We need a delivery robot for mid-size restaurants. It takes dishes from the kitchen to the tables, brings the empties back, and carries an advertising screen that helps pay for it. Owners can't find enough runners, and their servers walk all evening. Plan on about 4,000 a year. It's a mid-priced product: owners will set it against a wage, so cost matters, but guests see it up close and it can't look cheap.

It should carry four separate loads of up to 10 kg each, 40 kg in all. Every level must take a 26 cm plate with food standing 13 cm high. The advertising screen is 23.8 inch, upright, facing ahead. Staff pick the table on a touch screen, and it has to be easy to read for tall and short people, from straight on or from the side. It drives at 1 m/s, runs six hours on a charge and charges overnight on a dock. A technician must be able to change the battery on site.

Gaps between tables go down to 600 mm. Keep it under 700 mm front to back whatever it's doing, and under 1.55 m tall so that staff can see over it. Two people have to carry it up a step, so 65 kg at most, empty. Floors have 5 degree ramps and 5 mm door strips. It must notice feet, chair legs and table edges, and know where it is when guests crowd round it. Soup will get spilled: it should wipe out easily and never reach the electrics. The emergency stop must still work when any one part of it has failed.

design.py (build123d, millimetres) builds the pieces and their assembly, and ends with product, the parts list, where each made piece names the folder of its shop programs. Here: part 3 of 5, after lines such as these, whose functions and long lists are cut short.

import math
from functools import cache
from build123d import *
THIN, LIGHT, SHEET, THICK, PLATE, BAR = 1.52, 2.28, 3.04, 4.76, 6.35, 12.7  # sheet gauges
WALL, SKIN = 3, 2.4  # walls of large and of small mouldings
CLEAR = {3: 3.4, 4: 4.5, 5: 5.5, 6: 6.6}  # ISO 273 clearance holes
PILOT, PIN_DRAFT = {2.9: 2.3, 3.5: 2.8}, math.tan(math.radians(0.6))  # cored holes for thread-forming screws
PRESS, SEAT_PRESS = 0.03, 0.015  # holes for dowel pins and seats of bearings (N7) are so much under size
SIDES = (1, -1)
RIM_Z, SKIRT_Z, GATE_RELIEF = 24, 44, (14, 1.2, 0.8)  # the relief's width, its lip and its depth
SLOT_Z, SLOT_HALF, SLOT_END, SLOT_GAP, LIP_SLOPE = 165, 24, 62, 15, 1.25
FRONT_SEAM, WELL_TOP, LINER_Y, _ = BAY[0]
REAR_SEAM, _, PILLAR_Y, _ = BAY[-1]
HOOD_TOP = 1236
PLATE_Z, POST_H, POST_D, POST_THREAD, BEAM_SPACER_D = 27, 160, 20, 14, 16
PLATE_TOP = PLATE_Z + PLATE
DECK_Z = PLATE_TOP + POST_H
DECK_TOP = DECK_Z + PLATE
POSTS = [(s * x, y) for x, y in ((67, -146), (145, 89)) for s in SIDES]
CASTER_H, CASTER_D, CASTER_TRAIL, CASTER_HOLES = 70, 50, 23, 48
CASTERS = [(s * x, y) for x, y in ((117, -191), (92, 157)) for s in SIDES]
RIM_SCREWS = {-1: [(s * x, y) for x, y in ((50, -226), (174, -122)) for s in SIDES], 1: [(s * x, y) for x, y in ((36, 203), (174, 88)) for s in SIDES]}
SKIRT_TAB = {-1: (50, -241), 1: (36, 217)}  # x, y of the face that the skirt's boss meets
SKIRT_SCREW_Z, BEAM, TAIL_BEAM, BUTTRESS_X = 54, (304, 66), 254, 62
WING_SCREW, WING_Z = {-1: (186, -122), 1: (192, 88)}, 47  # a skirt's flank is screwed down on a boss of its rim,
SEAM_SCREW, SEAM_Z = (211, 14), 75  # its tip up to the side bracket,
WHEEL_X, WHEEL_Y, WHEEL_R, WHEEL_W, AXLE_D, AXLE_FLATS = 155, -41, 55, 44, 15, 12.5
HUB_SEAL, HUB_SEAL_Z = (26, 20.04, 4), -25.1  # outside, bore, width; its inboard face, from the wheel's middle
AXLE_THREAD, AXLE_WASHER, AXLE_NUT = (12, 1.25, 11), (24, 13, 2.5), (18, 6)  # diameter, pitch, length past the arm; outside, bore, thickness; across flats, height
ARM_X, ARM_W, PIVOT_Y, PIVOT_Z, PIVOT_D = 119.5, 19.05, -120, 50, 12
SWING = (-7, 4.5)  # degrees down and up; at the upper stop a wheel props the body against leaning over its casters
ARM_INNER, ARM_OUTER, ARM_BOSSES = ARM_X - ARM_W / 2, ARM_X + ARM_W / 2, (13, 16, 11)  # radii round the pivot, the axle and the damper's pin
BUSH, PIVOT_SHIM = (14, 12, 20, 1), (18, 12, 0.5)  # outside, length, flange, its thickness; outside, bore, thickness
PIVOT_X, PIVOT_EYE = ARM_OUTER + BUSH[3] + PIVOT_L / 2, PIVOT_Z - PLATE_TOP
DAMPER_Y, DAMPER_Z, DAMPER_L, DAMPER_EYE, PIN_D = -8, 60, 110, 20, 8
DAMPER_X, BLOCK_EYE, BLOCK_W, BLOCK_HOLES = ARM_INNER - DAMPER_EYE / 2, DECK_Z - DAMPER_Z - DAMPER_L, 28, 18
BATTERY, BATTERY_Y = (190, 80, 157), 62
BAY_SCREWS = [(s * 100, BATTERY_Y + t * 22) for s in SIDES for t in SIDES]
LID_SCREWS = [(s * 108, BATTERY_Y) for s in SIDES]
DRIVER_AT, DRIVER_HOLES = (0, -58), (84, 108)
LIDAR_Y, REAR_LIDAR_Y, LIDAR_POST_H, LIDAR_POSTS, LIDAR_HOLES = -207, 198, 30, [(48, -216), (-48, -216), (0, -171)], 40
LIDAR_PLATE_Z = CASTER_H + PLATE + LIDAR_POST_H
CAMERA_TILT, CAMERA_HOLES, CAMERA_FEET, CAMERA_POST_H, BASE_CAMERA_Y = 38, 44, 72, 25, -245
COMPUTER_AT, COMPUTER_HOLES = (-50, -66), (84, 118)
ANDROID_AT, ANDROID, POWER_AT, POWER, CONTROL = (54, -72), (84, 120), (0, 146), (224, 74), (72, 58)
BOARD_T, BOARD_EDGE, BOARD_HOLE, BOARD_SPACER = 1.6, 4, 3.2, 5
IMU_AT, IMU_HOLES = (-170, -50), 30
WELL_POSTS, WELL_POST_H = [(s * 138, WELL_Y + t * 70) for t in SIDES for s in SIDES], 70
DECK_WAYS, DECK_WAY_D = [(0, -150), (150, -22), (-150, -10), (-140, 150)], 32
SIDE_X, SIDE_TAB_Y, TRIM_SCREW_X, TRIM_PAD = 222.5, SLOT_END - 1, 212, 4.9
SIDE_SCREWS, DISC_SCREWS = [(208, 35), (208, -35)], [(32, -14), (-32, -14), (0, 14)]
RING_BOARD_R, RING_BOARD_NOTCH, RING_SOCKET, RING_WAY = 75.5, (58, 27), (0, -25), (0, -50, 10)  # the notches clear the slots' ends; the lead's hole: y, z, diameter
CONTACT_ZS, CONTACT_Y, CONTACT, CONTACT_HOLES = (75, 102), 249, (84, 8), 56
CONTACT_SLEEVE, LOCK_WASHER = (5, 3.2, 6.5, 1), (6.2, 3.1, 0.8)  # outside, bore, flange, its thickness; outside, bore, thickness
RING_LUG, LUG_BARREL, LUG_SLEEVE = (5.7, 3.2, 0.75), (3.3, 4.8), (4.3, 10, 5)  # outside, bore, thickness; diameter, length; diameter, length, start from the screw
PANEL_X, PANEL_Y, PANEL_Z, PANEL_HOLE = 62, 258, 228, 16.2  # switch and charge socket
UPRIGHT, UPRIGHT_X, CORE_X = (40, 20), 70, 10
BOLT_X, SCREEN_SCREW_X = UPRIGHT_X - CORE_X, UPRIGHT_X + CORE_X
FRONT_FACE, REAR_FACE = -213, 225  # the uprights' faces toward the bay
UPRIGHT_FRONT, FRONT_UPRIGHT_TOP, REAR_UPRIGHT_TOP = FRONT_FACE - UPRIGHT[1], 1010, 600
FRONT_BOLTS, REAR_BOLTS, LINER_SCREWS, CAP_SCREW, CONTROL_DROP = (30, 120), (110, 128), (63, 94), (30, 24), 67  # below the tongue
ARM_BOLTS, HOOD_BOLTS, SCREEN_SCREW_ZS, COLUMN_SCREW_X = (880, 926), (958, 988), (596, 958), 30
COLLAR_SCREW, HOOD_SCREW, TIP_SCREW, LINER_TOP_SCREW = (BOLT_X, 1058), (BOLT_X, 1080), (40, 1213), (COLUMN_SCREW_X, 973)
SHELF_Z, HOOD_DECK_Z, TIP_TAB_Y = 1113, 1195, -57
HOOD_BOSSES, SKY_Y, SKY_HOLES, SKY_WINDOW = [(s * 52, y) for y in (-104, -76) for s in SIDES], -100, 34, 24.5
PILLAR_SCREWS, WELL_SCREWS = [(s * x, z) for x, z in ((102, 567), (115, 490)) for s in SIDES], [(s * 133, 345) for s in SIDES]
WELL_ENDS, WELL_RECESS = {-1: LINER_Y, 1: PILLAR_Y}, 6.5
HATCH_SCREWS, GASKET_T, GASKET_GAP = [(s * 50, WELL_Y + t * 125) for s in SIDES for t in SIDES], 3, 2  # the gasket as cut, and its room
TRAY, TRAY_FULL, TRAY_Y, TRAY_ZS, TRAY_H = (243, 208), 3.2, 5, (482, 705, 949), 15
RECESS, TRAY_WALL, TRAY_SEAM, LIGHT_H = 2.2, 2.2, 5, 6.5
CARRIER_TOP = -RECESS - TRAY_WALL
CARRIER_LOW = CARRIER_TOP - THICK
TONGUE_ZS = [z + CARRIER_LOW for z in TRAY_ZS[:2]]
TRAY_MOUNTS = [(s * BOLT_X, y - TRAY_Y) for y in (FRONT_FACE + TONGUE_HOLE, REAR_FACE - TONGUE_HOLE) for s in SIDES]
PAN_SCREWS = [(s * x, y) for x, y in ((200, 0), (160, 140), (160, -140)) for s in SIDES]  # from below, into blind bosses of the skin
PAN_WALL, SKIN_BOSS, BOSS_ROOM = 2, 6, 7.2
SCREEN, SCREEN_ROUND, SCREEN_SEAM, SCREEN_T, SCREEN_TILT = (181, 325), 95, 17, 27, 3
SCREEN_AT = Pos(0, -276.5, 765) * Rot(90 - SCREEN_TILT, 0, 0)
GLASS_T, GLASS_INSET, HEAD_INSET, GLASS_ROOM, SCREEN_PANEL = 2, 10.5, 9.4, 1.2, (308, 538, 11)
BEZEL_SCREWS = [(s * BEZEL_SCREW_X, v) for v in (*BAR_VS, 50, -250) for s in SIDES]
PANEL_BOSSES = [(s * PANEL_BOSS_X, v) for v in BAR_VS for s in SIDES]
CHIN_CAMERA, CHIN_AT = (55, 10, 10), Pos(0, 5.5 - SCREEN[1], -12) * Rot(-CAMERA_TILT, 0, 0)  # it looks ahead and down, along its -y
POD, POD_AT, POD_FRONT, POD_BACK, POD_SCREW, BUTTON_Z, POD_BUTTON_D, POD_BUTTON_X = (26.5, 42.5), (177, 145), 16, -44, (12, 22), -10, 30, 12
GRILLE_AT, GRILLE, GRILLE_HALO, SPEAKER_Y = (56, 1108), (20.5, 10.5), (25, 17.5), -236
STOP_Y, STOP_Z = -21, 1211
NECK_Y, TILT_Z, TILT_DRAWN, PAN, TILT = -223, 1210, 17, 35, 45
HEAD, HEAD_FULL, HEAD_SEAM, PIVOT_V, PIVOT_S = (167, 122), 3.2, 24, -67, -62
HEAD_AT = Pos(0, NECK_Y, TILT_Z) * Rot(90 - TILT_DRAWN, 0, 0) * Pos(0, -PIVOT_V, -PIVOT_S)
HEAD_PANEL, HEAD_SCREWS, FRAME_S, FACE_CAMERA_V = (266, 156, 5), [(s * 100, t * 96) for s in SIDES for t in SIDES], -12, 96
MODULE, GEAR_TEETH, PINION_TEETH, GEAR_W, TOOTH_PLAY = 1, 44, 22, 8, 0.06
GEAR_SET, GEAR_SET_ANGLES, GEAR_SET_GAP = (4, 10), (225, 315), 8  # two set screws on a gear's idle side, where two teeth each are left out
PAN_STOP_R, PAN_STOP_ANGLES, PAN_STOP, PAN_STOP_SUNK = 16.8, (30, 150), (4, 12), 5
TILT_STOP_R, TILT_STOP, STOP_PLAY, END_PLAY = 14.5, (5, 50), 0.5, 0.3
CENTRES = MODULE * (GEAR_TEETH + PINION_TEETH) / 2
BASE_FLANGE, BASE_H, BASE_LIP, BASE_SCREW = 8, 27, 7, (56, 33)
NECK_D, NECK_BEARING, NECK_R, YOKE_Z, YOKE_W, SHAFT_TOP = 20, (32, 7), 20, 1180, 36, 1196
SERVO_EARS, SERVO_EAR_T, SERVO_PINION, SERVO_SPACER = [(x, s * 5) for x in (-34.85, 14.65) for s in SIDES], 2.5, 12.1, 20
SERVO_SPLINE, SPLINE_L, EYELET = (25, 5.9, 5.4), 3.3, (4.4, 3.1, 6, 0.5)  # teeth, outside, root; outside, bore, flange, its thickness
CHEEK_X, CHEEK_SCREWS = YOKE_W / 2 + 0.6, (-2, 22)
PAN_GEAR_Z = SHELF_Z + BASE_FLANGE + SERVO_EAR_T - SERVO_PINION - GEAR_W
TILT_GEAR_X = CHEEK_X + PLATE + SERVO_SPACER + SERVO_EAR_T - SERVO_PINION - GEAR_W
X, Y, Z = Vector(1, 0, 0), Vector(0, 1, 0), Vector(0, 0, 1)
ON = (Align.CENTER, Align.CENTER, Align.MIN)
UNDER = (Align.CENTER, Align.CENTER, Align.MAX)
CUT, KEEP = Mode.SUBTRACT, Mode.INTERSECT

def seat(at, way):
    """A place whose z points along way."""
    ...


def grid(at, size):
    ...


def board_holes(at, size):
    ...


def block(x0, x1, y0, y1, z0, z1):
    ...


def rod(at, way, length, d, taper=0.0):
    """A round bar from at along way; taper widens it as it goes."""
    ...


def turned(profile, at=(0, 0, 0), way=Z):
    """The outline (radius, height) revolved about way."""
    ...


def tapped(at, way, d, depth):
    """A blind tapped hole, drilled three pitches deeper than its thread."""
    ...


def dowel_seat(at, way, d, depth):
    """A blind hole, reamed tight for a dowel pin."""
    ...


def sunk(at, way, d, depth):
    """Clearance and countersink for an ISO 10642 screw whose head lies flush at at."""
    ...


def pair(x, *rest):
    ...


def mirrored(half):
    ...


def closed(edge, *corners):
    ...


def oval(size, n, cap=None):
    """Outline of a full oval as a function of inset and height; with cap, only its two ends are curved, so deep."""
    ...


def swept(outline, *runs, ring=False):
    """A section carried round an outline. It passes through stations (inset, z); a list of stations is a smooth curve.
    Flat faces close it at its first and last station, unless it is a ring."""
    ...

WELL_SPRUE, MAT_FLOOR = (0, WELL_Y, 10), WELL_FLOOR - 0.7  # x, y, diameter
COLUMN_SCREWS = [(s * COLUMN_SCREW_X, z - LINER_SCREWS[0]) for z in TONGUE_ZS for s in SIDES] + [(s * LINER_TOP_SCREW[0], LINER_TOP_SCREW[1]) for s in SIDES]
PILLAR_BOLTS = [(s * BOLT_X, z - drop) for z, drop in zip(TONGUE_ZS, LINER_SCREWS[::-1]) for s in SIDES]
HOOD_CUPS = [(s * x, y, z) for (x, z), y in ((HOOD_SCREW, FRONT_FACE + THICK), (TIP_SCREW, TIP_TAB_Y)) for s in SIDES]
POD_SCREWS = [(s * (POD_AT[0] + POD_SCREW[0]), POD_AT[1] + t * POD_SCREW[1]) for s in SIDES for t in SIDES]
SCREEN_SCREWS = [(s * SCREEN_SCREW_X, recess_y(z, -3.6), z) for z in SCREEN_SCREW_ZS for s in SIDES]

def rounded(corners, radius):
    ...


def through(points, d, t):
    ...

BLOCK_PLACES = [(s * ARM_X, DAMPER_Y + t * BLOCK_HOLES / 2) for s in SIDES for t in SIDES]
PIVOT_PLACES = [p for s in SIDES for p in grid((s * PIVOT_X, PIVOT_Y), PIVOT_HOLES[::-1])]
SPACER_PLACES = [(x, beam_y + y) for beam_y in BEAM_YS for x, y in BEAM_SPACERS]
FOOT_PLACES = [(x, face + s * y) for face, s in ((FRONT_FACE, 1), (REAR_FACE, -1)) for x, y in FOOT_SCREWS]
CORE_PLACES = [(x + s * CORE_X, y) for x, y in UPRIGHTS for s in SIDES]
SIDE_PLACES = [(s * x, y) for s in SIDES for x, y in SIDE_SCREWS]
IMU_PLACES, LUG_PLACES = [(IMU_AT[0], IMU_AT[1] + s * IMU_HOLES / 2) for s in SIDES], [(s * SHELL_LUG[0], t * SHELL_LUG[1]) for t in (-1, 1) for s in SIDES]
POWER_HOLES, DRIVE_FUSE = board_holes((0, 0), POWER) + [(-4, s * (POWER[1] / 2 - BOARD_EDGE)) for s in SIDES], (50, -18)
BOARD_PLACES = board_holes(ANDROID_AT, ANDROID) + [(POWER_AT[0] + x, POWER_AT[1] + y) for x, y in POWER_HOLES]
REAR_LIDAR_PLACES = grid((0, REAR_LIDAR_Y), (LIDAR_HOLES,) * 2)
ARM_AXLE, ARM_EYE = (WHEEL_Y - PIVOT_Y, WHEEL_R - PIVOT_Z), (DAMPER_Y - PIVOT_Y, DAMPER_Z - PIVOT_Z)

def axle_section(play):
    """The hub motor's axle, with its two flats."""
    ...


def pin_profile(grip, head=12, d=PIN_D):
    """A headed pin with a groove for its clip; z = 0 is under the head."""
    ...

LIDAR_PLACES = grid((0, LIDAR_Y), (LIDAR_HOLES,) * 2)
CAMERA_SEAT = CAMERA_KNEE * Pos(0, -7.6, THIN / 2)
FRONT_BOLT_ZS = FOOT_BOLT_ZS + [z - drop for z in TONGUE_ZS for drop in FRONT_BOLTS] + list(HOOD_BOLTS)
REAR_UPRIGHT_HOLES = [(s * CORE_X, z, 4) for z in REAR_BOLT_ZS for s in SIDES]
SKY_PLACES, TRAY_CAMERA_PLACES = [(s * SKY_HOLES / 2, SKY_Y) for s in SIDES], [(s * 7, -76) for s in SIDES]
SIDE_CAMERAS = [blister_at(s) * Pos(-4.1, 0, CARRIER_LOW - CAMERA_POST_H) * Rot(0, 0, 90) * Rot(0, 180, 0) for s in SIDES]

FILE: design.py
def make_tray_carrier():
    with BuildPart() as carrier:
        with BuildSketch():
            add(rounded(mirrored([(78, -197), (150, -181), (206, -138), (230, -60), (230, 60), (206, 138), (150, 181), (78, 197)]), 40))
            with GridLocations(0, 176, 1, 2):
                RectangleRounded(84, 146, 15, mode=CUT)
            with GridLocations(220, 136, 2, 2):
                RectangleRounded(64, 112, 15, mode=CUT)
        extrude(amount=THICK)
        feet = [tuple((at * Pos(s * CAMERA_FEET / 2, 0, 0)).position)[:2] for at in SIDE_CAMERAS for s in SIDES]
        add([sunk((x, y, THICK), -Z, 4, THICK) for x, y in TRAY_MOUNTS] + through(PAN_SCREWS, BOSS_ROOM, THICK) + through(feet, 3, THICK), mode=CUT)
    return carrier.part


ARM_WAY, ARM_THREAD = (48, -16, 13), 9  # for the leads: x, y, diameter; depth of the thread for the carrier


def make_tray_arm():
    """Cantilever inside the top tray; x runs back from the upright, and y = 0 is its upper edge."""
    top = TRAY_ZS[2] + CARRIER_LOW
    low = ARM_BOLTS[0] - 10 - top
    near, far = (y + TRAY_Y - FRONT_FACE for _, y in TRAY_MOUNTS[::2])
    with BuildPart() as arm:
        with BuildSketch() as outline:
            Polygon((0, 0), (0, low), (20, low), (32, -44), (52, -31), (110, -30), (226, -13.5), (far + 7, -6.5), (far + 7, 0), align=None)
            fillet(outline.vertices().filter_by_position(Axis.X, 25, 300), 25)
        extrude(amount=BAR / 2, both=True)
        add([tapped((0, z - top, 0), X, 5, 12) for z in ARM_BOLTS] + [tapped((near, 0, 0), -Y, 4, ARM_THREAD), rod((far, 0, 0), -Y, 10, 4)], mode=CUT)
        with Locations(ARM_WAY[:2]):
            Hole(ARM_WAY[2] / 2)
    return arm.part


# ---------------------------------------------------------------- Neck drives

BASE_OUTLINE = mirrored([(19, 0), (30, 18), (64, 18), (64, 48)])
BASE_BOSS_R, BASE_LIP_D, SERVO_WINDOW = 19, 27, ((-10.1, CENTRES), (41.6, 21.6), 3.3)  # the window's middle, size and corner radius
PAN_STOPS = [(PAN_STOP_R * math.cos(math.radians(a)), PAN_STOP_R * math.sin(math.radians(a))) for a in PAN_STOP_ANGLES]


def make_neck_base():
    with BuildPart() as base:
        with BuildSketch() as outline:
            Polygon(*BASE_OUTLINE, align=None)
            Circle(BASE_BOSS_R)
            fillet(outline.vertices().filter_by_position(Axis.Y, -1, 50), 6)
            with Locations(SERVO_WINDOW[0]):
                RectangleRounded(*SERVO_WINDOW[1], SERVO_WINDOW[2], mode=CUT)
        extrude(amount=BASE_FLANGE)
        Cylinder(BASE_BOSS_R, BASE_H, align=ON)
        r = (NECK_BEARING[0] - SEAT_PRESS) / 2
        add(turned([(0, 0), (BASE_LIP_D / 2, 0), (BASE_LIP_D / 2, BASE_LIP), (r, BASE_LIP), (r, BASE_H - 0.4), (r + 0.4, BASE_H), (0, BASE_H)]), mode=CUT)
        add(through([(s * BASE_SCREW[0], BASE_SCREW[1]) for s in SIDES], CLEAR[4], BASE_FLANGE) + through([(x, CENTRES + y) for x, y in SERVO_EARS], 3, BASE_FLANGE), mode=CUT)
        add([dowel_seat((x, y, 0), Z, PAN_STOP[0], PAN_STOP_SUNK) for x, y in PAN_STOPS], mode=CUT)  # for the stop pins
    return base.part


SPACER_RING_H, OUTER_SPACER = BASE_H - BASE_LIP - 2 * NECK_BEARING[1], (31.9, 28.6)


def make_outer_spacer():
    with BuildPart() as ring:
        Cylinder(OUTER_SPACER[0] / 2, SPACER_RING_H, align=ON)
        Hole(OUTER_SPACER[1] / 2)
    return ring.part


SHAFT_Z, SHAFT_BORE, SHAFT_FLAT = PAN_GEAR_Z - 4, 13, NECK_D / 2 - 1.5
SHAFT_L, SHAFT_SEAT, SHAFT_SHOULDER = SHAFT_TOP - SHAFT_Z, SHELF_Z + BASE_H - SHAFT_Z, YOKE_Z - SKIN - SHAFT_Z
SHAFT_FLATS = [(0, SHELF_Z + BASE_LIP - SHAFT_Z), (SHAFT_SHOULDER, SHAFT_L)]


def shaft_profile():
    r = NECK_D / 2 - 0.01
    return [(SHAFT_BORE / 2, 0), (r - 0.6, 0), (r, 0.6), (r, 2.7), (9.5, 2.7), (9.5, 4), (r, 4), (r, SHAFT_SEAT), (11.9, SHAFT_SEAT), (11.9, SHAFT_SHOULDER), (r, SHAFT_SHOULDER),
            (r, SHAFT_L - 0.6), (r - 0.6, SHAFT_L), (SHAFT_BORE / 2, SHAFT_L)]


def make_neck_shaft():
    with BuildPart() as shaft:
        add(turned(shaft_profile()))
        add([block(-10, 10, SHAFT_FLAT, NECK_D / 2, a, b) for a, b in SHAFT_FLATS], mode=CUT)
    return shaft.part


YOKE_R, YOKE_FOOT, YOKE_EYE, YOKE_BORE_H, YOKE_FORK = 21, 16, TILT_Z - YOKE_Z, SHAFT_TOP - YOKE_Z + 0.5, 12
YOKE_SET_Z, YOKE_SET_X, PIN_FLAT = 8, 12, PIN_D / 2 - 0.8


def stop_slot(radius, start, end, pin):
    """The arc in which a stop pin runs; it ends the travel a degree past the controller's range."""
    with BuildSketch() as slot:
        SlotArc(Edge.make_circle(radius, start_angle=start, end_angle=end), pin + STOP_PLAY)
    return slot.sketch


def yoke_outline():
    lean = math.acos(YOKE_R / math.hypot(YOKE_FOOT, YOKE_EYE)) - math.atan2(YOKE_EYE, YOKE_FOOT)
    y, z = YOKE_R * math.cos(lean), YOKE_EYE + YOKE_R * math.sin(lean)
    body = Face(closed(Edge.make_three_point_arc((y, z), (0, YOKE_EYE + YOKE_R), (-y, z)), Vector(-YOKE_FOOT, 0), Vector(YOKE_FOOT, 0)))
    return (body - Pos(0, YOKE_EYE) * stop_slot(TILT_STOP_R, 135 - TILT, 135, TILT_STOP[0])).face()


def make_yoke():
    with BuildPart() as yoke:
        with BuildSketch(Plane.YZ):
            add(yoke_outline())
        extrude(amount=YOKE_W / 2, both=True)
        add(turned([(0, 0), (NECK_D / 2 + 0.4, 0), (NECK_D / 2, 0.4), (NECK_D / 2, YOKE_BORE_H), (0, YOKE_BORE_H)]), mode=CUT)
        add(block(-YOKE_FORK / 2, YOKE_FORK / 2, -30, 30, YOKE_BORE_H - 0.5, 60), mode=CUT)  # the leads come out between the ears
        add([rod((-30, 0, YOKE_EYE), X, 60, PIN_D), rod((0, 0, YOKE_SET_Z), Y, 30, 6), rod((YOKE_SET_X, 0, YOKE_EYE), -Y, 30, 5)], mode=CUT)
    return yoke.part


TILT_PIN_X, TILT_PIN_HEAD = -CHEEK_X - 5 - END_PLAY, 10.6  # the pin is slid along its flat to centre the head on the yoke
TILT_GRIP = TILT_GEAR_X + GEAR_W - TILT_PIN_X + 0.05
TILT_FLATS = [(YOKE_SET_X - 4 - TILT_PIN_X, YOKE_SET_X + 4 - TILT_PIN_X), (CHEEK_X + PLATE - 0.5 - TILT_PIN_X, TILT_GRIP + 3)]


def make_tilt_pin():
    with BuildPart() as pin:
        add(turned(pin_profile(TILT_GRIP, TILT_PIN_HEAD)))
        add([block(-5, 5, PIN_FLAT, 5, a, b) for a, b in TILT_FLATS], mode=CUT)
    return pin.part


CHEEK_FOOT, CHEEK_SEAT, CHEEK_STOP = FRAME_S - SHEET - PIVOT_S, (16, 5), (TILT_STOP_R * math.sqrt(0.5),) * 2


def make_cheek():
    """Side plate of the head; x runs up the head from the tilt axis and y toward the face."""
    with BuildPart() as cheek:
        with BuildSketch() as outline:
            Polygon((-21, CHEEK_FOOT), (-21, 20), (-12, -13), (10, -13), (43, 20), (43, CHEEK_FOOT), align=None)
            fillet(outline.vertices().filter_by_position(Axis.Y, -20, 30), 10)
        extrude(amount=PLATE)
        r, low = (CHEEK_SEAT[0] - SEAT_PRESS) / 2, PLATE - CHEEK_SEAT[1]
        add(turned([(0, 0), (6.5, 0), (6.5, low), (r, low), (r, PLATE - 0.3), (r + 0.3, PLATE), (0, PLATE)]), mode=CUT)
        add(through([(-x, CENTRES + y) for x, y in SERVO_EARS], 3, PLATE) + through([CHEEK_STOP], TILT_STOP[0] - PRESS, PLATE)
            + [tapped((x, CHEEK_FOOT, PLATE / 2), -Y, 3, 7) for x in CHEEK_SCREWS], mode=CUT)
    return cheek.part


CHEEK_PLACES = [(s * (CHEEK_X + PLATE / 2), PIVOT_V + v) for s in SIDES for v in CHEEK_SCREWS]


def make_head_frame():
    with BuildPart() as frame:
        with BuildSketch():
            RectangleRounded(216, 206, 8)
            with GridLocations(104, 0, 2, 1):
                with Locations((0, 36)):
                    RectangleRounded(76, 84, 12, mode=CUT)
        extrude(amount=SHEET)
        add(through(HEAD_SCREWS + CHEEK_PLACES, CLEAR[3], SHEET), mode=CUT)
    return frame.part


def gear_outline(teeth, gaps=()):
    """Involute teeth of 20 degrees, a little thinner than nominal; one points along x. Those at the angles gaps are left out."""
    pitch, angle = MODULE * teeth / 2, math.radians(20)
    base, root, tip = pitch * math.cos(angle), pitch - 1.25 * MODULE, pitch + MODULE
    involute = lambda a: math.tan(a) - a
    half = lambda r: (math.pi * MODULE / 2 - TOOTH_PLAY) / (2 * pitch) + involute(angle) - involute(math.acos(min(base / r, 1)))
    kept = [k for k in range(teeth) if all(abs(360 * k / teeth - gap) > GEAR_SET_GAP for gap in gaps)]
    edges = []
    for k, following in zip(kept, kept[1:] + kept[:1]):
        at = lambda r, s, k=k: Vector(r, 0).rotate(Axis.Z, 360 * k / teeth + math.degrees(s * half(r)))
        edges += [Edge.make_three_point_arc(at(root, -1), at(pitch, -1), at(tip, -1)), Edge.make_line(at(tip, -1), at(tip, 1)),
                  Edge.make_three_point_arc(at(tip, 1), at(pitch, 1), at(root, 1)), Edge.make_line(at(root, 1), at(root, -1, following))]
    return Face(Wire(edges))


def d_bore(d, flat, grow=0.0, play=0.05):
    """Section of a bore that slides onto a flatted shaft. All its play is on the round, so the gear runs true with flat on flat."""
    return (Face(Wire.make_circle(d / 2 + play + grow)) - Pos(0, flat + grow + d / 2) * Face.make_rect(d, d)).face()


def lead_in(shaft, hub, size=0.5, land=0.2):
    """The chamfer at the mouth of a gear's bore, which ends in a land for the punch's lip; shaft: its diameter and flat."""
    return Solid.make_loft([Pos(0, 0, hub[1] - size + rise) * d_bore(*shaft, land + rise).outer_wire() for rise in (0, size)], ruled=True)


PAN_SHAFT, TILT_SHAFT = (NECK_D, SHAFT_FLAT), (PIN_D, PIN_FLAT)
PAN_HUB, TILT_HUB = (23.6, SHELF_Z + BASE_LIP - END_PLAY - PAN_GEAR_Z), (11.2, TILT_GEAR_X + GEAR_W - CHEEK_X - PLATE)  # diameter, height


def pan_gear_holes():
    return [d_bore(*PAN_SHAFT), *(stop_slot(PAN_STOP_R, a - PAN, a + PAN, PAN_STOP[0]).face() for a in PAN_STOP_ANGLES)]


def tilt_gear_holes():
    return [d_bore(*TILT_SHAFT)]


GEAR_SET_WAYS, GEAR_ROOT = [X.rotate(Axis.Z, angle) for angle in GEAR_SET_ANGLES], MODULE * (GEAR_TEETH / 2 - 1.25)


def gear_set_places(shaft):
    """The outer ends of a gear's set screws. They bear on the round of the shaft, and so draw the bore's flat hard onto the shaft's."""
    return [seat(way * (shaft[0] / 2 + GEAR_SET[1] - 0.02) + Z * (GEAR_W / 2), way) for way in GEAR_SET_WAYS]


def gear(hub, shaft, holes):
    with BuildPart() as wheel:
        extrude(gear_outline(GEAR_TEETH, GEAR_SET_ANGLES), amount=GEAR_W, dir=Z)
        Cylinder(hub[0] / 2, hub[1], align=ON)
        for hole in holes:
            extrude(hole, amount=hub[1], dir=Z, mode=CUT)
        add([lead_in(shaft, hub), *(rod(Z * (GEAR_W / 2), way, GEAR_ROOT, GEAR_SET[0]) for way in GEAR_SET_WAYS)], mode=CUT)
    return wheel.part


def make_pan_gear():
    return gear(PAN_HUB, PAN_SHAFT, pan_gear_holes())


def make_tilt_gear():
    return gear(TILT_HUB, TILT_SHAFT, tilt_gear_holes())


def servo_spline(play=0.0):
    """Section of a standard servo's 25-tooth output spline."""
    teeth, tip, root = SERVO_SPLINE
    return Face(Wire.make_polygon([Vector(d / 2 + play, 0).rotate(Axis.Z, 360 * (k + t) / teeth) for k in range(teeth) for d, t in ((root, -0.4), (tip, -0.1), (tip, 0.1), (root, 0.4))]))


def make_pinion():
    with BuildPart() as pinion:
        extrude(gear_outline(PINION_TEETH), amount=GEAR_W, dir=Z)
        add([turned([(4.8, z), (8, z), (7.9, z + s * 2.5), (4.9, z + s * 2.5)]) for z, s in ((0, 1), (GEAR_W, -1))], mode=CUT)
        extrude(servo_spline(0.02), amount=SPLINE_L, dir=Z, mode=CUT)
        add([rod((0, 0, 0), Z, 0.4, SERVO_SPLINE[1] + 0.2, -1), rod((0, 0, 0), Z, GEAR_W, CLEAR[3])], mode=CUT)
    return pinion.part


def circuit_board(size, holes=None):
    with BuildPart() as board:
        with BuildSketch():
            RectangleRounded(*size, 2)
        extrude(amount=BOARD_T)
        add(through(holes or board_holes((0, 0), size), BOARD_HOLE, BOARD_T), mode=CUT)
    return board.part


def make_power_board():
    with BuildPart() as board:
        add(circuit_board(POWER, POWER_HOLES))
        add(through([DRIVE_FUSE], 2.4, BOARD_T), mode=CUT)  # for the fuse holder's peg
    return board.part


def make_head_controller():
    return circuit_board(CONTROL)


def make_ring_board():
    """Carries a row of LEDs behind each arc of a ring light."""
    x, half = RING_BOARD_NOTCH
    with BuildPart() as board:
        with BuildSketch() as outline:
            Circle(RING_BOARD_R)
            with Locations(*pair(x + 20, 0)):
                Rectangle(40, 2 * half, mode=CUT)
            fillet(outline.vertices(), 2)
        extrude(amount=BOARD_T)
        add(through(DISC_SCREWS, BOARD_HOLE, BOARD_T) + through([RING_WAY[:2]], RING_WAY[2], BOARD_T), mode=CUT)
    return board.part


# ---------------------------------------------------------------- Bought units

AXLE_SEAT, AXLE_END = ARM_INNER - WHEEL_X + 1.5, ARM_INNER - WHEEL_X - AXLE_THREAD[2]


def make_hub_stator():
    """Fixed axle and wound stator; z points outboard from the wheel's middle. The axle has two flats, and a threaded end that the cable leaves through."""
    r, shoulder = AXLE_THREAD[0] / 2, ARM_OUTER - WHEEL_X
    with BuildPart() as stator:
        add(turned([(3, AXLE_END), (r - 0.7, AXLE_END), (r, AXLE_END + 0.7), (r, shoulder), (10, shoulder), (10, -21.1), (7.48, -21.1), (7.48, -9.9),
                    (10, -9.9), (10, -8), (22, -8), (22, -16.5), (37.5, -16.5), (37.5, 14.5), (22, 14.5), (22, 6), (10, 6), (10, 7.9), (7.48, 7.9), (7.48, 19), (0, 19), (0, -4), (3, -4)]))
        with PolarLocations(32, 18):
            Box(12, 2, 36, mode=CUT)
        with BuildSketch(Plane.XY.offset(AXLE_SEAT)):
            add(axle_section(-0.01), rotation=90)
            Circle(3, mode=CUT)
        extrude(amount=shoulder - AXLE_SEAT)
    return stator.part


def make_hub_rotor():
    w = WHEEL_W / 2
    with BuildPart() as rotor:
        add(turned([(0, w), (24, w), (28, w - 2), (42, w - 2), (43, w), (46, w), (46, -w), (20, -w), (20, -w - 3.2), (HUB_SEAL[0] / 2, -w - 3.2), (HUB_SEAL[0] / 2, 1 - w), (17.5, 1 - w), (17.5, -10), (21, -10), (21, -18), (38, -18), (38, 16),
                    (21, 16), (21, 8), (17.5, 8), (17.5, 19), (11, 19), (11, 19.6), (0, 19.6)]))
        with Locations((0, 0, w - 2)):
            with PolarLocations(39, 6):  # cover screws
                Cylinder(2.6, 1.6, align=ON)
    return rotor.part


def make_hub_bearing():
    with BuildPart() as bearing:  # 6202-2RS
        add(turned([(7.5, 0), (10.5, 0), (10.5, 0.6), (15, 0.6), (15, 0), (17.5, 0), (17.5, 11), (15, 11), (15, 10.4), (10.5, 10.4), (10.5, 11), (7.5, 11)]))
    return bearing.part


def make_tyre():
    with BuildPart() as tyre:
        Cylinder(WHEEL_R, WHEEL_W)
        fillet(tyre.edges().filter_by(GeomType.CIRCLE), 5)
        Hole(46)
        add([turned([(WHEEL_R - 2, z - 1), (WHEEL_R + 1, z - 1), (WHEEL_R + 1, z + 1), (WHEEL_R - 2, z + 1)]) for z in (-7, 7)], mode=CUT)
        with Locations((0, 0, WHEEL_W / 2), (0, 0, -WHEEL_W / 2)):
            with PolarLocations(WHEEL_R, 30):
                Box(7, 3, 22, mode=CUT)
    return tyre.part


PISTON_Z, SPRING_ENDS = 36, (20, DAMPER_L - 21)
STROKE = [(Vector(ARM_EYE) + Y * DAMPER_L - Vector(ARM_EYE).rotate(Axis.Z, end)).length - DAMPER_L for end in SWING[::-1]]  # in and out


def damper_eye(z):
    return rod((-DAMPER_EYE / 2, 0, z), X, DAMPER_EYE, 16) - rod((-DAMPER_EYE / 2, 0, z), X, DAMPER_EYE, PIN_D + 0.03)


def make_damper_body():
    low, high, spring = PISTON_Z - 2.5 + STROKE[0], PISTON_Z + 2.5 + STROKE[1], SPRING_ENDS[0]
    with BuildPart() as body:
        add(turned([(0, 5), (5, 5), (5, spring - 3), (11, spring - 3), (11, spring), (7, spring), (7, high + 6), (2.55, high + 6), (2.55, high), (5, high), (5, low), (0, low)]))
        add(damper_eye(0))
    return body.part


def make_damper_rod():
    spring = SPRING_ENDS[1]
    with BuildPart() as part:
        add(turned([(0, PISTON_Z - 2.5), (4.95, PISTON_Z - 2.5), (4.95, PISTON_Z + 2.5), (2.5, PISTON_Z + 2.5), (2.5, spring - 4), (7, spring - 4), (7, spring), (11, spring), (11, spring + 3),
                    (5, spring + 3), (5, DAMPER_L - 5), (0, DAMPER_L - 5)]))
        add(damper_eye(DAMPER_L))
    return part.part


def sleeve(outer, inner, length):
    with BuildPart() as part:
        Cylinder(outer / 2, length, align=ON)
        Hole(inner / 2)
    return part.part


def make_damper_spring():
    return sleeve(21, 21 - 2 * 2, SPRING_ENDS[1] - SPRING_ENDS[0])


def make_grommet():
    r = DECK_WAY_D / 2
    with BuildPart() as grommet:
        add(turned([(r - 3, -2), (r + 1.2, -2), (r + 2, 0), (r, 0), (r, PLATE), (r + 2, PLATE), (r + 1.2, PLATE + 2), (r - 3, PLATE + 2)]))
    return grommet.part


def make_neck_grommet():
    r = SHAFT_BORE / 2
    with BuildPart() as grommet:
        add(turned([(r - 1, -1.2), (r + 1.5, -1.2), (r + 1.5, 0), (r + 0.2, 0), (r + 0.2, 7), (r - 1, 7)]))
    return grommet.part


def make_bush():
    d, length, flange, t = BUSH
    r = PIVOT_D / 2 + 0.01
    with BuildPart() as bush:
        add(turned([(r + 0.3, t), (flange / 2, t), (flange / 2, 0), (d / 2 + PRESS, 0), (d / 2 + PRESS, t + 0.8 - length), (d / 2 - 0.45, t - length), (r, t - length), (r, t - 0.3)]))
    return bush.part


CASTER_AXLE = (-CASTER_TRAIL, 0, CASTER_D / 2 - CASTER_H)


def make_caster_plate():
    with BuildPart() as plate:
        with BuildSketch():
            RectangleRounded(60, 60, 5)
            with GridLocations(CASTER_HOLES, CASTER_HOLES, 2, 2):
                Circle(3.1, mode=CUT)
        extrude(amount=-2)
        add(turned([(0, -2), (14.4, -2), (18.4, -5.6), (4, -5.6), (4, -12.2), (5.8, -12.2), (3.6, -14), (0, -14)]))  # upper race and king pin
    return plate.part


def make_caster_fork():
    x, _, z = CASTER_AXLE
    with BuildPart() as fork:
        with BuildSketch(Plane.XZ) as side:
            Polygon((20, -10), (-20, -10), (x - 9, z - 8), (x + 5, z - 8), (20, -18), align=None)
            fillet(side.vertices().group_by(Axis.Y)[0], 6)
        extrude(amount=14.5, both=True)
        add(block(-50, 50, -12.5, 12.5, -12, -CASTER_H), mode=CUT)
        add([rod((0, 0, -10), Z, 4, 40, -0.4), rod((x, -18, z), Y, 36, 6), *(rod((x, s * 14.5, z), Y * s, 3.9, 10) for s in SIDES)])  # lower race, axle bolt
        add(rod((0, 0, -15), Z, 15, 8.2), mode=CUT)
    return fork.part


def make_caster_wheel():
    r = CASTER_D / 2
    half = [(3.1, 12.3), (7.4, 12.3), (7.4, 4), (16.5, 4), (16.5, 9.4), (19, 9.4), (19, 10), (r - 3, 10), (r - 1, 9), (r, 7)]
    with BuildPart() as wheel:
        add(turned(half + [(u, -v) for u, v in half[::-1]], CASTER_AXLE, Y))
    return wheel.part


BATTERY_SOCKETS = (63, -63)


def make_battery():
    with BuildPart() as pack:
        Box(*BATTERY, align=ON)
        fillet(pack.edges().filter_by(Axis.Z), 5)
        add([block(x - w, x + w, 26, 36, BATTERY[2], BATTERY[2] + 8) for x, w in zip(BATTERY_SOCKETS, (13, 6))])  # keyed sockets for power and data
        add(block(-48, 48, -38, -23, BATTERY[2], BATTERY[2] + 4) - block(-44, 44, -33, -20, 0, 200))  # carrying bail, folded down
    return pack.part


BATTERY_Z = PLATE_TOP + THIN
BATTERY_PAD, PAD_H = (160, 40), 12  # as cut; the lid squeezes it by a third


def make_battery_pad():
    with BuildPart() as pad:
        Box(*BATTERY_PAD, PAD_H, align=ON)
    return pad.part


SOCKET_ROWS, INTERACTION_SOCKETS = (8.5, 18.5), (-30, -18, -6, 6, 18, 30)


def cased_unit(holes, height):
    """A finned case on a base plate with four M4 holes."""
    with BuildPart() as unit:
        with BuildSketch():
            RectangleRounded(holes[0] + 12, holes[1] + 10, 3)
            with GridLocations(*holes, 2, 2):
                Circle(CLEAR[4] / 2, mode=CUT)
        extrude(amount=3)
        Box(holes[0] - 12, holes[1] + 10, height, align=ON)
        with Locations((0, 0, height)):
            with GridLocations(7, 0, 9, 1):
                Box(4, holes[1] + 10, 12, mode=CUT)
        with Locations(*[(x, s * (holes[1] / 2 + 5), z) for x in (-24, -8, 8, 24) for z in SOCKET_ROWS for s in SIDES]):  # keyed sockets, one for each lead
            Box(12, 8, 7, mode=CUT)
    return unit.part


def make_motor_driver():
    return cased_unit(DRIVER_HOLES, 30)


COMPUTER_H = 32


def make_computer():
    with BuildPart() as unit:
        add(cased_unit(COMPUTER_HOLES, COMPUTER_H))
        add([rod((x, y, COMPUTER_H), -Z, 6, 7) for x, y in FAN_PLACES])
        add([rod((x, y, COMPUTER_H), -Z, 6, 3) for x, y in FAN_PLACES], mode=CUT)
    return unit.part


FAN_PLACES = grid((0, 0), (40, 40))


def make_fan():
    with BuildPart() as fan:
        with BuildSketch():
            RectangleRounded(50, 50, 4)
            Circle(23.5, mode=CUT)
            Circle(11)
            with PolarLocations(17, 7):
                Rectangle(15, 5, rotation=20)
        extrude(amount=12)
        add(through(FAN_PLACES, CLEAR[3], 12), mode=CUT)
    return fan.part


def make_interaction_board():
    with BuildPart() as board:
        add(circuit_board(ANDROID))
        add([block(-20, 20, -20, 20, BOARD_T, 14), *(block(x - 4.5, x + 4.5, -58, -44, BOARD_T, 8) for x in INTERACTION_SOCKETS), *(block(x - 8, x + 8, 44, 59, BOARD_T, 12) for x in (-18, 18))])
        add([block(x - 1.5, x + 1.5, -20, 20, 5, 14) for x in range(-15, 16, 6)], mode=CUT)  # heat sink
    return board.part


def make_inertial_unit():
    with BuildPart() as unit:
        Box(24, IMU_HOLES + 8, 2, align=ON)
        Box(24, IMU_HOLES - 8, 10, align=ON)
        add(through([(0, s * IMU_HOLES / 2) for s in SIDES], CLEAR[3], 2), mode=CUT)
    return unit.part


LIDAR_Z = LIDAR_PLATE_Z + SHEET


def make_lidar():
    with BuildPart() as lidar:
        with BuildSketch():
            RectangleRounded(56, 56, 8)
        extrude(amount=143 - LIDAR_Z)
        Cylinder(25, 178.5 - LIDAR_Z, align=ON)
        add(through(grid((0, 0), (LIDAR_HOLES,) * 2), 3, 7), mode=CUT)
    return lidar.part


def make_stereo_camera():
    with BuildPart() as camera:
        with BuildSketch():
            RectangleRounded(60, 12, 4)
        extrude(amount=10)
        add([rod((x, 0, 10), -Z, 0.8, d) for x, d in ((-20, 7), (0, 5), (20, 7))] + through([(s * CAMERA_HOLES / 2, 0) for s in SIDES], 3, 6), mode=CUT)
    return camera.part


def make_chin_camera():
    with BuildPart() as camera:
        Box(*CHIN_CAMERA, align=(Align.CENTER, Align.MIN, Align.CENTER))
        add([rod((x, 0, 0), Y, 0.8, 6) for x in (-20, 0, 20)], mode=CUT)
    return camera.part


def make_ceiling_camera():
    height = HOOD_TOP - HOOD_DECK_Z - THICK
    with BuildPart() as camera:
        Box(SKY_HOLES + 10, 28, 14, align=ON)
        add(turned([(0, 14), (12, 14), (12, height), (9, height), (8, height - 1.5), (0, height - 0.5)]))
        add(through([(x, 0) for x, _ in SKY_PLACES], 3, 7), mode=CUT)
    return camera.part


def make_tray_camera():
    with BuildPart() as camera:
        add([block(-11, 11, -82, -33, 1185, 1191.2), block(-11, 11, -82, -69, 1191, HOOD_DECK_Z)])
        fillet(camera.edges().filter_by(Axis.Z).group_by(Axis.Y)[-1], 10)
        add([rod((0, -43, 1185), Z, 1, 9), *(rod((x, y, HOOD_DECK_Z), -Z, 7, 3) for x, y in TRAY_CAMERA_PLACES)], mode=CUT)
    return camera.part


def make_face_camera():
    with BuildPart() as camera:
        Box(24, 10, 5, align=UNDER)
        add(turned([(0, 0), (3.9, 0), (3.9, GLASS_T), (2.5, GLASS_T), (0, GLASS_T - 0.6)]))
    return camera.part


def make_speaker():
    with BuildPart() as speaker:
        add(swept(oval(GRILLE, 2), (3, -3), (-1, -0.4), (-1, 0), (-2.6, 0), (-2.6, -1.6), (2, -5.5)))
        add(rod((0, 0, -5), -Z, 5, 15))
    return speaker.part


def make_stop_button():
    with BuildPart() as body:
        add(turned([(0, 4), (10, 4), (10, 0), (8, 0), (8, -11), (0, -11)]))
        add([block(-5.6, 5.6, -5.6, 5.6, -11, -30), *(block(x - 1.4, x + 1.4, y - 0.25, y + 0.25, -30, -36) for x, y in grid((0, 0), (7, 7)))])
    return body.part


def make_stop_knob():
    with BuildPart() as knob:
        add(turned([(0, 4), (8.5, 4), (9, 8), (12.5, 14), (12.5, 17), (11.5, 18), (0, 18.5)]))
    return knob.part


def panel_part(face):
    with BuildPart() as part:
        add(turned([*face, (9.5, 1.2), (9.5, 0), (8, 0), (8, -14), (6, -14), (6, -20), (0, -20)]))
    return part.part


def make_power_switch():
    return panel_part([(0, 2), (6, 2), (6.3, 1.4), (6.6, 2), (8.7, 2)])


def make_charge_socket():
    return panel_part([(0, -8), (6, -8), (6, 2), (8.7, 2)])


def nut(d, flats, height):
    with BuildPart() as part:
        with BuildSketch():
            RegularPolygon(flats / 2, 6, major_radius=False)
            Circle(d / 2, mode=CUT)
        extrude(amount=height)
    return part.part


def make_pod_button():
    with BuildPart() as button:
        r = POD_BUTTON_D / 2 - 0.05
        add(turned([(0, 17), (r, 17), (r, 25.4), (r - 0.7, 26), (r - 1.4, 25.5), (r - 2, 26.2), (9, 27), (5, 27.4), (0, 27.5)]))
        add(block(6, 12, -4, 4, 12, 17) - block(7, 11, -3, 3, 12, 16))  # keyed socket
    return button.part


def make_servo_case():
    """Standard servo: z = 0 is the underside of its ears, and z is the output's axis."""
    with BuildPart() as case:
        with Locations((SERVO_WINDOW[0][0], 0, -26.7)):
            Box(40.4, 20, 36.7, align=ON)
        fillet(case.edges().filter_by(Axis.Z), 1)
        with BuildSketch():
            with Locations((SERVO_WINDOW[0][0], 0)):
                RectangleRounded(54.5, 20, 1.6)
            with Locations(*SERVO_EARS):
                Circle(EYELET[0] / 2, mode=CUT)
        extrude(amount=SERVO_EAR_T)
        add(rod((0, 0, 10), Z, 1.6, 13))
        add(rod((0, 0, 9.6), Z, 2, 6), mode=CUT)
    return case.part


def make_servo_output():
    with BuildPart() as output:
        add(rod((0, 0, 9.6), Z, SERVO_PINION - 9.6, SERVO_SPLINE[1]))
        with BuildSketch(Plane.XY.offset(SERVO_PINION)):
            add(servo_spline())
        extrude(amount=SPLINE_L)
        add(rod((0, 0, SERVO_PINION + SPLINE_L), -Z, 4.8, 3), mode=CUT)
    return output.part


def make_servo_eyelet():
    """Fills an ear's hole, so that the screw sets the centres of the gears and clamps metal on metal."""
    d, hole, flange, t = EYELET
    with BuildPart() as eyelet:
        add(turned([(hole / 2, -t), (flange / 2, -t), (flange / 2, 0), (d / 2, 0), (d / 2, SERVO_EAR_T), (hole / 2, SERVO_EAR_T)]))
    return eyelet.part


# ---------------------------------------------------------------- Standard parts

@cache
def screw(kind):
    """A screw by its name; the origin is on the face that bears, or on top of a flush head, and the shank points to -z."""
    standard, size = kind.split()
    d, length = map(float, size.lstrip("M").split("x"))
    r, (head, high) = d / 2, {3: (2.85, 1.65), 4: (3.8, 2.2), 5: (4.75, 2.75), 6: (5.25, 3.3), 2.9: (2.75, 2.4), 3.5: (3.3, 2.9)}[d]
    top = {"ISO7380": [(r, 0), (head, 0), (head, 0.15 * high), (0.8 * head, 0.6 * high), (0.42 * head, high), (0, high)],
           "TAPPING": [(r, 0), (head, 0), (head, 0.55 * high), (0.65 * head, high), (0, high)],
           "ISO10642": [(r, -0.62 * d), (1.12 * d, 0), (0, 0)], "ISO7050": [(r, r - head), (head, 0), (0, 0)], "ISO4026": [(r, 0), (0, 0)]}[standard]
    tip = [(0.3, -length), (r, 0.8 * d - length)] if d in PILOT else [(0.78 * r, -length), (r, 0.12 * d - length)]
    with BuildPart() as part:
        add(turned([(0, -length), *tip, *top]))
        with BuildSketch(Plane.XY.offset(top[-1][1])):
            if d in PILOT:
                Rectangle(d, 0.2 * d)
                Rectangle(0.2 * d, d)
            else:
                RegularPolygon({3: 1, 4: 1.25, 5: 1.5, 6: 2}[d] * (0.78 if standard == "ISO4026" else 1), 6, major_radius=False)
        extrude(amount=-0.35 * d, mode=CUT)
    return part.part


def make_ring_terminal():
    """Crimp ring terminal M3; the ring lies on z = 0, and the lead leaves along x."""
    (ring, hole, t), (barrel, length), start = RING_LUG, LUG_BARREL, LUG_SLEEVE[2]
    with BuildPart() as terminal:
        with BuildSketch():
            Circle(ring / 2)
            Rectangle(start - 0.2, 0.85 * barrel, align=(Align.MIN, Align.CENTER))
            Circle(hole / 2, mode=CUT)
        extrude(amount=t)
        add(seat((start - 0.8, 0, barrel / 2), X) * sleeve(barrel, barrel - 2 * t, length))
    return terminal.part


def make_terminal_sleeve():
    (d, length, start), r = LUG_SLEEVE, LUG_BARREL[0] / 2
    with BuildPart() as part:
        with BuildSketch(Plane.YZ.offset(start)):
            with Locations((0, r)):
                Circle(d / 2)
                Circle(r + 0.03, mode=CUT)
        extrude(amount=length)
        fillet(part.edges().filter_by(GeomType.CIRCLE).group_by(Axis.X)[-1].sort_by(SortBy.RADIUS)[-1], 0.2)
    return part.part


def standoff(d, length):
    """Hexagon standoff, male below z = 0 and female on top."""
    with BuildPart() as part:
        with BuildSketch():
            RegularPolygon({3: 2.75, 4: 3.5}[d], 6, major_radius=False)
        extrude(amount=length)
        Cylinder(d / 2, d + 1.5, align=UNDER)
        add(rod((0, 0, length), -Z, 10, d), mode=CUT)
    return part.part


def dowel(d, length):
    with BuildPart() as pin:
        Cylinder(d / 2, length, align=ON)
        chamfer(pin.edges().filter_by(GeomType.CIRCLE), d / 10)
    return pin.part


def clip(groove, outer, t):
    """A retaining clip that is pushed on from +y."""
    with BuildPart() as part:
        with BuildSketch():
            Circle(outer / 2)
            Circle(groove / 2, mode=CUT)
            Polygon((groove * 0.49, 0), (-groove * 0.49, 0), (-groove * 0.49, -outer), (groove * 0.49, -outer), align=None, mode=CUT)
        extrude(amount=t)
    return part.part


# ---------------------------------------------------------------- Places

def flat(points, z, way=Z):
    return [seat((x, y, z), way) for x, y in points]


def upright_face(points, y, way):
    return [seat((x, y, z), way) for x, z in points]

def on(places, locals_):
    return [place * local for place in places for local in locals_]


def sideways(x, y, z, flip=False):
    """A place whose z is the robot's x and whose x is the robot's y."""
    return Pos(x, y, z) * Rot(0, 90, 90) * Rot(0, 0, 180 * flip)


TURNS = [Location(), Rot(0, 0, 180)]
CASTER_AT = [Pos(x, y, CASTER_H) * Rot(0, 0, -90) for x, y in CASTERS]
HUB_AT = [Pos(s * WHEEL_X, WHEEL_Y, WHEEL_R) * Rot(0, 90 * s, 0) for s in SIDES]
PIVOT_AT = [sideways(s * PIVOT_X, PIVOT_Y, PIVOT_Z) for s in SIDES]
PIVOT_PIN_AT = [Pos(s * ARM_INNER, PIVOT_Y, PIVOT_Z) * Rot(0, 90 * s, 180) for s in SIDES]
AXLE_END_AT = [seat((s * ARM_INNER, WHEEL_Y, WHEEL_R), X * -s) for s in SIDES]
DAMPER_AT = [Pos(s * DAMPER_X, DAMPER_Y, DAMPER_Z) for s in SIDES]
DAMPER_PIN_AT = [Pos(s * ARM_OUTER, DAMPER_Y, z) * Rot(0, -90 * s, 0) for z in (DAMPER_Z, DAMPER_Z + DAMPER_L) for s in SIDES]
RING_AT = on(TURNS, [sideways(SIDE_X, 0, SLOT_Z)])
TRAY_AT = [Pos(0, TRAY_Y, z) for z in TRAY_ZS]
LIGHT_AT = on(TRAY_AT, [Pos(0, 0, -TRAY_SEAM - LIGHT_H / 2) * Rot(0, turn, 0) for turn in (0, 180)])
BRACKET_AT = [Pos(0, y, z) * turn for y, turn in zip((FRONT_FACE, REAR_FACE), TURNS) for z in TONGUE_ZS]
CAMERA_AT = [Pos(0, BASE_CAMERA_Y, LIDAR_Z + CAMERA_POST_H), *on(TRAY_AT[2:], SIDE_CAMERAS)]
CONTROL_AT = Pos(0, FRONT_FACE - BOARD_SPACER, TONGUE_ZS[1] - CONTROL_DROP) * Rot(90, 0, 0)
CONTROL_PLACES = board_holes((0, 0), CONTROL)
POD_PLACES = [SCREEN_AT * Pos(s * POD_AT[0], POD_AT[1], 0) * turn for s, turn in zip(SIDES, TURNS)]
BASE_AT = Pos(0, NECK_Y, SHELF_Z)
CHEEK_AT = [HEAD_AT * sideways(x, PIVOT_V, PIVOT_S) for x in (CHEEK_X, -CHEEK_X - PLATE)]
SERVO_AT = [BASE_AT * Pos(0, CENTRES, BASE_FLANGE + SERVO_EAR_T) * Rot(180, 0, 0), CHEEK_AT[0] * Pos(0, CENTRES, PLATE + SERVO_SPACER + SERVO_EAR_T) * Rot(0, 180, 0)]
RATIO = GEAR_TEETH / PINION_TEETH
OUTPUT_AT = [at * Rot(0, 0, turn) for at, turn in zip(SERVO_AT, (0, RATIO * TILT_DRAWN))]
PINION_AT = on(OUTPUT_AT, [Pos(0, 0, SERVO_PINION)])
TILT_PIN_AT = Pos(TILT_PIN_X, NECK_Y, TILT_Z) * Rot(0, 90, 180)
PAN_GEAR_AT = Pos(0, NECK_Y, PAN_GEAR_Z)
TILT_GEAR_AT = Pos(TILT_GEAR_X + GEAR_W, NECK_Y, TILT_Z) * Rot(0, -90, 180)
NECK_BEARING_AT = [BASE_AT * Pos(0, 0, z) for z in (BASE_LIP, BASE_H - NECK_BEARING[1])]
TILT_BEARING_AT = on(CHEEK_AT, [Pos(0, 0, PLATE - CHEEK_SEAT[1])])
PANEL_AT = [seat((PANEL_X, PANEL_Y, PANEL_Z), Y), seat((-PANEL_X, PANEL_Y, PANEL_Z), Y), seat((0, STOP_Y, STOP_Z), Y)]
CONTACT_AT, SLEEVE_TOP = upright_face([p for z in CONTACT_ZS for p in pair(CONTACT_HOLES / 2, z)], CONTACT_Y, -Y), WALL + CONTACT_SLEEVE[3]
TERMINAL_AT = [Pos(-CONTACT_HOLES / 2, CONTACT_Y - SLEEVE_TOP, z) * Rot(90, 0, 0) for z in CONTACT_ZS]

# Machine screws and set screws carry a thread-locking patch; the terminal screws have spring washers instead
SCREWS = {
    "Block screw": ("ISO7380 M5x16", flat(PIVOT_PLACES, PLATE_Z, -Z) + flat(BLOCK_PLACES, DECK_TOP)),
    "Caster screw": ("ISO7380 M6x8", on(CASTER_AT, flat(grid((0, 0), (CASTER_HOLES,) * 2), -2, -Z))),
    "Beam screw": ("ISO7380 M6x50", flat(SPACER_PLACES, CASTER_H + PLATE)),
    "Post screw": ("ISO7380 M6x16", flat(POSTS, PLATE_Z, -Z) + flat(POSTS, DECK_TOP)),
    "Bay screw": ("ISO7380 M4x8", flat(BAY_SCREWS, BATTERY_Z)),
    "Lid screw": ("ISO7380 M4x8", flat(LID_SCREWS, DECK_TOP + LIGHT)),
    "Case screw": ("ISO7380 M4x8", flat(grid(DRIVER_AT, DRIVER_HOLES), PLATE_TOP + 3) + flat(grid(COMPUTER_AT, COMPUTER_HOLES), DECK_TOP + 3)),
    "Fan screw": ("ISO7380 M3x16", on([Pos(*COMPUTER_AT, DECK_TOP + COMPUTER_H)], flat(FAN_PLACES, 12))),
    "Board screw": ("ISO7380 M3x10", flat(BOARD_PLACES, DECK_TOP + BOARD_SPACER + BOARD_T) + on([CONTROL_AT], flat(CONTROL_PLACES, BOARD_T))),
    "Inertial unit screw": ("ISO7380 M3x6", flat(IMU_PLACES, DECK_TOP + 2)),
    "Lidar screw": ("ISO7380 M3x8", flat(LIDAR_PLACES, LIDAR_PLATE_Z, -Z)),
    "Rear lidar screw": ("ISO7380 M3x12", flat(REAR_LIDAR_PLACES, CASTER_H, -Z)),
    "Lidar plate screw": ("ISO7380 M4x8", flat(LIDAR_POSTS, LIDAR_Z)),
    "Camera screw": ("ISO7380 M3x6", on(on(CAMERA_AT, [CAMERA_SEAT]), flat(pair(CAMERA_HOLES / 2, 0), -THIN, -Z))),
    "Camera foot screw": ("ISO7380 M3x6", on(CAMERA_AT, flat(pair(CAMERA_FEET / 2, 0), THIN))),
    "Upright screw": ("ISO7380 M6x16", flat(CORE_PLACES, DECK_Z, -Z)),
    "Foot screw": ("ISO7380 M5x10", flat(FOOT_PLACES, DECK_TOP + THICK)),
    "Front bolt": ("ISO7380 M4x25", upright_face([p for z in FRONT_BOLT_ZS for p in pair(BOLT_X, z)], UPRIGHT_FRONT, -Y)),
    "Rear bolt": ("ISO7380 M4x25", upright_face([(x, z) for x, z, _ in REAR_UPRIGHT_HOLES], REAR_FACE + UPRIGHT[1], Y)),
    "Side bracket screw": ("ISO7380 M3x10", flat(SIDE_PLACES, DECK_TOP)),
    "Disc screw": ("TAPPING 2.9x16", on(TURNS, [seat((SIDE_X - SHEET, y, SLOT_Z + z), -X) for y, z in DISC_SCREWS])),
    "Trim screw": ("ISO7380 M3x8", [seat((x, s * (SIDE_TAB_Y + TRIM_PAD), z), Y * s) for s in (-1, 1) for x, z in pair(TRIM_SCREW_X, SLOT_Z)]),
    "Skirt screw": ("TAPPING 3.5x13", [seat((x, y - s * 2.84, SKIRT_SCREW_Z), Y * -s) for s, tab in SKIRT_TAB.items() for x, y in pair(*tab)]),
    "Wing screw": ("TAPPING 3.5x13", flat(pair(*WING_SCREW[-1]) + pair(*WING_SCREW[1]), WING_Z + SKIN)),
    "Lug screw": ("ISO7380 M3x8", flat(LUG_PLACES, DECK_Z - SKIN, -Z)),
    "Seam screw": ("ISO7380 M3x6", flat(grid((0, 0), [2 * v for v in SEAM_SCREW]), SEAM_Z - SKIN, -Z)),
    "Rim screw": ("ISO7380 M4x10", flat(RIM_SCREWS[-1] + RIM_SCREWS[1], RIM_Z, -Z)),
    "Contact screw": ("ISO7380 M3x8", on(CONTACT_AT[::2], [Pos(0, 0, SLEEVE_TOP)])),
    "Terminal screw": ("ISO7380 M3x10", on(TERMINAL_AT, [Pos(0, 0, RING_LUG[2] + LOCK_WASHER[2])])),
    "Well screw": ("ISO10642 M4x16", flat(WELL_POSTS, MAT_FLOOR)),
    "Hatch screw": ("ISO7050 2.9x13", flat(HATCH_SCREWS, MAT_FLOOR)),
    "Well end screw": ("ISO7050 2.9x13", [at for s, y in WELL_ENDS.items() for at in upright_face(WELL_SCREWS, y + s * (WELL_RECESS / 2 - 2.75), Y * -s)]),
    "Shell screw": ("TAPPING 2.9x9.5", upright_face(PILLAR_SCREWS, PILLAR_Y + 2.5, -Y)),
    "Column screw": ("ISO10642 M4x8", upright_face(COLUMN_SCREWS, LINER_Y, Y)),
    "Pillar screw": ("ISO7380 M4x8", upright_face(PILLAR_BOLTS, REAR_FACE - THICK - 2, -Y)),
    "Cap screw": ("TAPPING 2.9x13", upright_face(pair(CAP_SCREW[0], TONGUE_ZS[1] - CAP_SCREW[1]), REAR_FACE - THICK, -Y)),
    "Pan screw": ("ISO7050 2.9x9.5", on(TRAY_AT[:2], flat(PAN_SCREWS, -TRAY_H, -Z))),
    "Belly screw": ("TAPPING 2.9x9.5", on(TRAY_AT[2:], flat(PAN_SCREWS, -TRAY_H, -Z))),
    "Tray screw": ("ISO10642 M4x10", on(TRAY_AT[:2], flat(TRAY_MOUNTS, CARRIER_TOP))),
    "Top tray screw": ("ISO10642 M4x12", on(TRAY_AT[2:], flat(TRAY_MOUNTS, CARRIER_TOP))),
    "Arm bolt": ("ISO7380 M5x30", upright_face([p for z in ARM_BOLTS for p in pair(BOLT_X, z)], UPRIGHT_FRONT, -Y)),
    "Neck base screw": ("ISO7380 M4x12", on([BASE_AT], flat(pair(*BASE_SCREW), BASE_FLANGE))),
    "Pan servo screw": ("ISO7380 M3x10", on(SERVO_AT[:1], flat(SERVO_EARS, -EYELET[3], -Z))),
    "Tilt servo screw": ("ISO7380 M3x10", on(SERVO_AT[1:], flat(SERVO_EARS, -EYELET[3], -Z))),
    "Pinion screw": ("ISO7380 M3x8", on(PINION_AT, [Pos(0, 0, GEAR_W)])),
    "Shaft set screw": ("ISO4026 M6x8", [seat((0, NECK_Y + SHAFT_FLAT + 8, YOKE_Z + YOKE_SET_Z), Y)]),
    "Pin set screw": ("ISO4026 M5x16", [seat((YOKE_SET_X, NECK_Y - PIN_FLAT - 16, TILT_Z), -Y)]),
    "Gear set screw": ("ISO4026 M{}x{}".format(*GEAR_SET), on([PAN_GEAR_AT], gear_set_places(PAN_SHAFT)) + on([TILT_GEAR_AT], gear_set_places(TILT_SHAFT))),
    "Cheek screw": ("ISO7380 M3x8", on([HEAD_AT], flat(CHEEK_PLACES, FRAME_S))),
    "Head screw": ("TAPPING 2.9x13", on([HEAD_AT], flat(HEAD_SCREWS, FRAME_S - SHEET - 2.2, -Z))),
    "Hood camera screw": ("ISO7380 M3x10", flat(TRAY_CAMERA_PLACES, HOOD_DECK_Z + THICK) + flat(SKY_PLACES, HOOD_DECK_Z, -Z)),
    "Hood top screw": ("TAPPING 3.5x32", flat(HOOD_BOSSES, HOOD_DECK_Z, -Z)),
    "Hood under screw": ("ISO7380 M4x8", [seat((x, y + SKIN, z), Y) for x, y, z in HOOD_CUPS]),
    "Collar screw": ("ISO7380 M4x8", upright_face(pair(*COLLAR_SCREW), FRONT_FACE - SKIN, -Y)),
    "Lower screen screw": ("ISO7380 M4x35", [seat(at, -Y) for at in SCREEN_SCREWS[:2]]),
    "Upper screen screw": ("ISO7380 M4x16", [seat(at, -Y) for at in SCREEN_SCREWS[2:]]),
    "Panel screw": ("ISO7380 M4x6", on([SCREEN_AT], flat(PANEL_BOSSES, -SCREEN_SEAM, -Z))),
    "Bezel screw": ("TAPPING 2.9x13", on([SCREEN_AT], flat(BEZEL_SCREWS, -SCREEN_SEAM - 2.2, -Z))),
    "Pod screw": ("TAPPING 2.9x16", on([SCREEN_AT], flat(POD_SCREWS, -SCREEN_SEAM - 4.8, -Z))),
}


def screws(name):
    kind, places = SCREWS[name]
    return copies(screw(kind), places)


def copies(piece, places):
    return [place * piece for place in places]


# ---------------------------------------------------------------- Harness

POWER_SOCKETS = {"battery": (50, 2.6), "drives": (50, 20.1), "socket": (-46, 29), "contacts": (-82, 29), "switch": (16, -8), "stop 1": (9, -30), "stop 2": (36, -30), "standby": (24, -30),
                 "link": (22, 22.8), "left ring": (-89, -30), "right ring": (-98, -30), "computer": (-78, -30), "column": (-49.75, -30), "interaction": (-17, -30)}
CONTROL_SOCKETS = {"left pod": (-20, 23), "right pod": (-9, 23), "tilt": (9, 23), "pan": (20, 23), "supply": (-20, -22), "link": (-5, -22),
                   **{f"{side} light {level}": (x, 10 * level - 10) for level in range(3) for side, x in (("left", 28), ("right", 17))}}
RED, BLACK, GREY, BLUE = (f"{colour} rubber" for colour in ("red", "black", "grey", "blue"))


def spot(place, x, y, z):
    return tuple((place * Pos(x, y, z)).position)
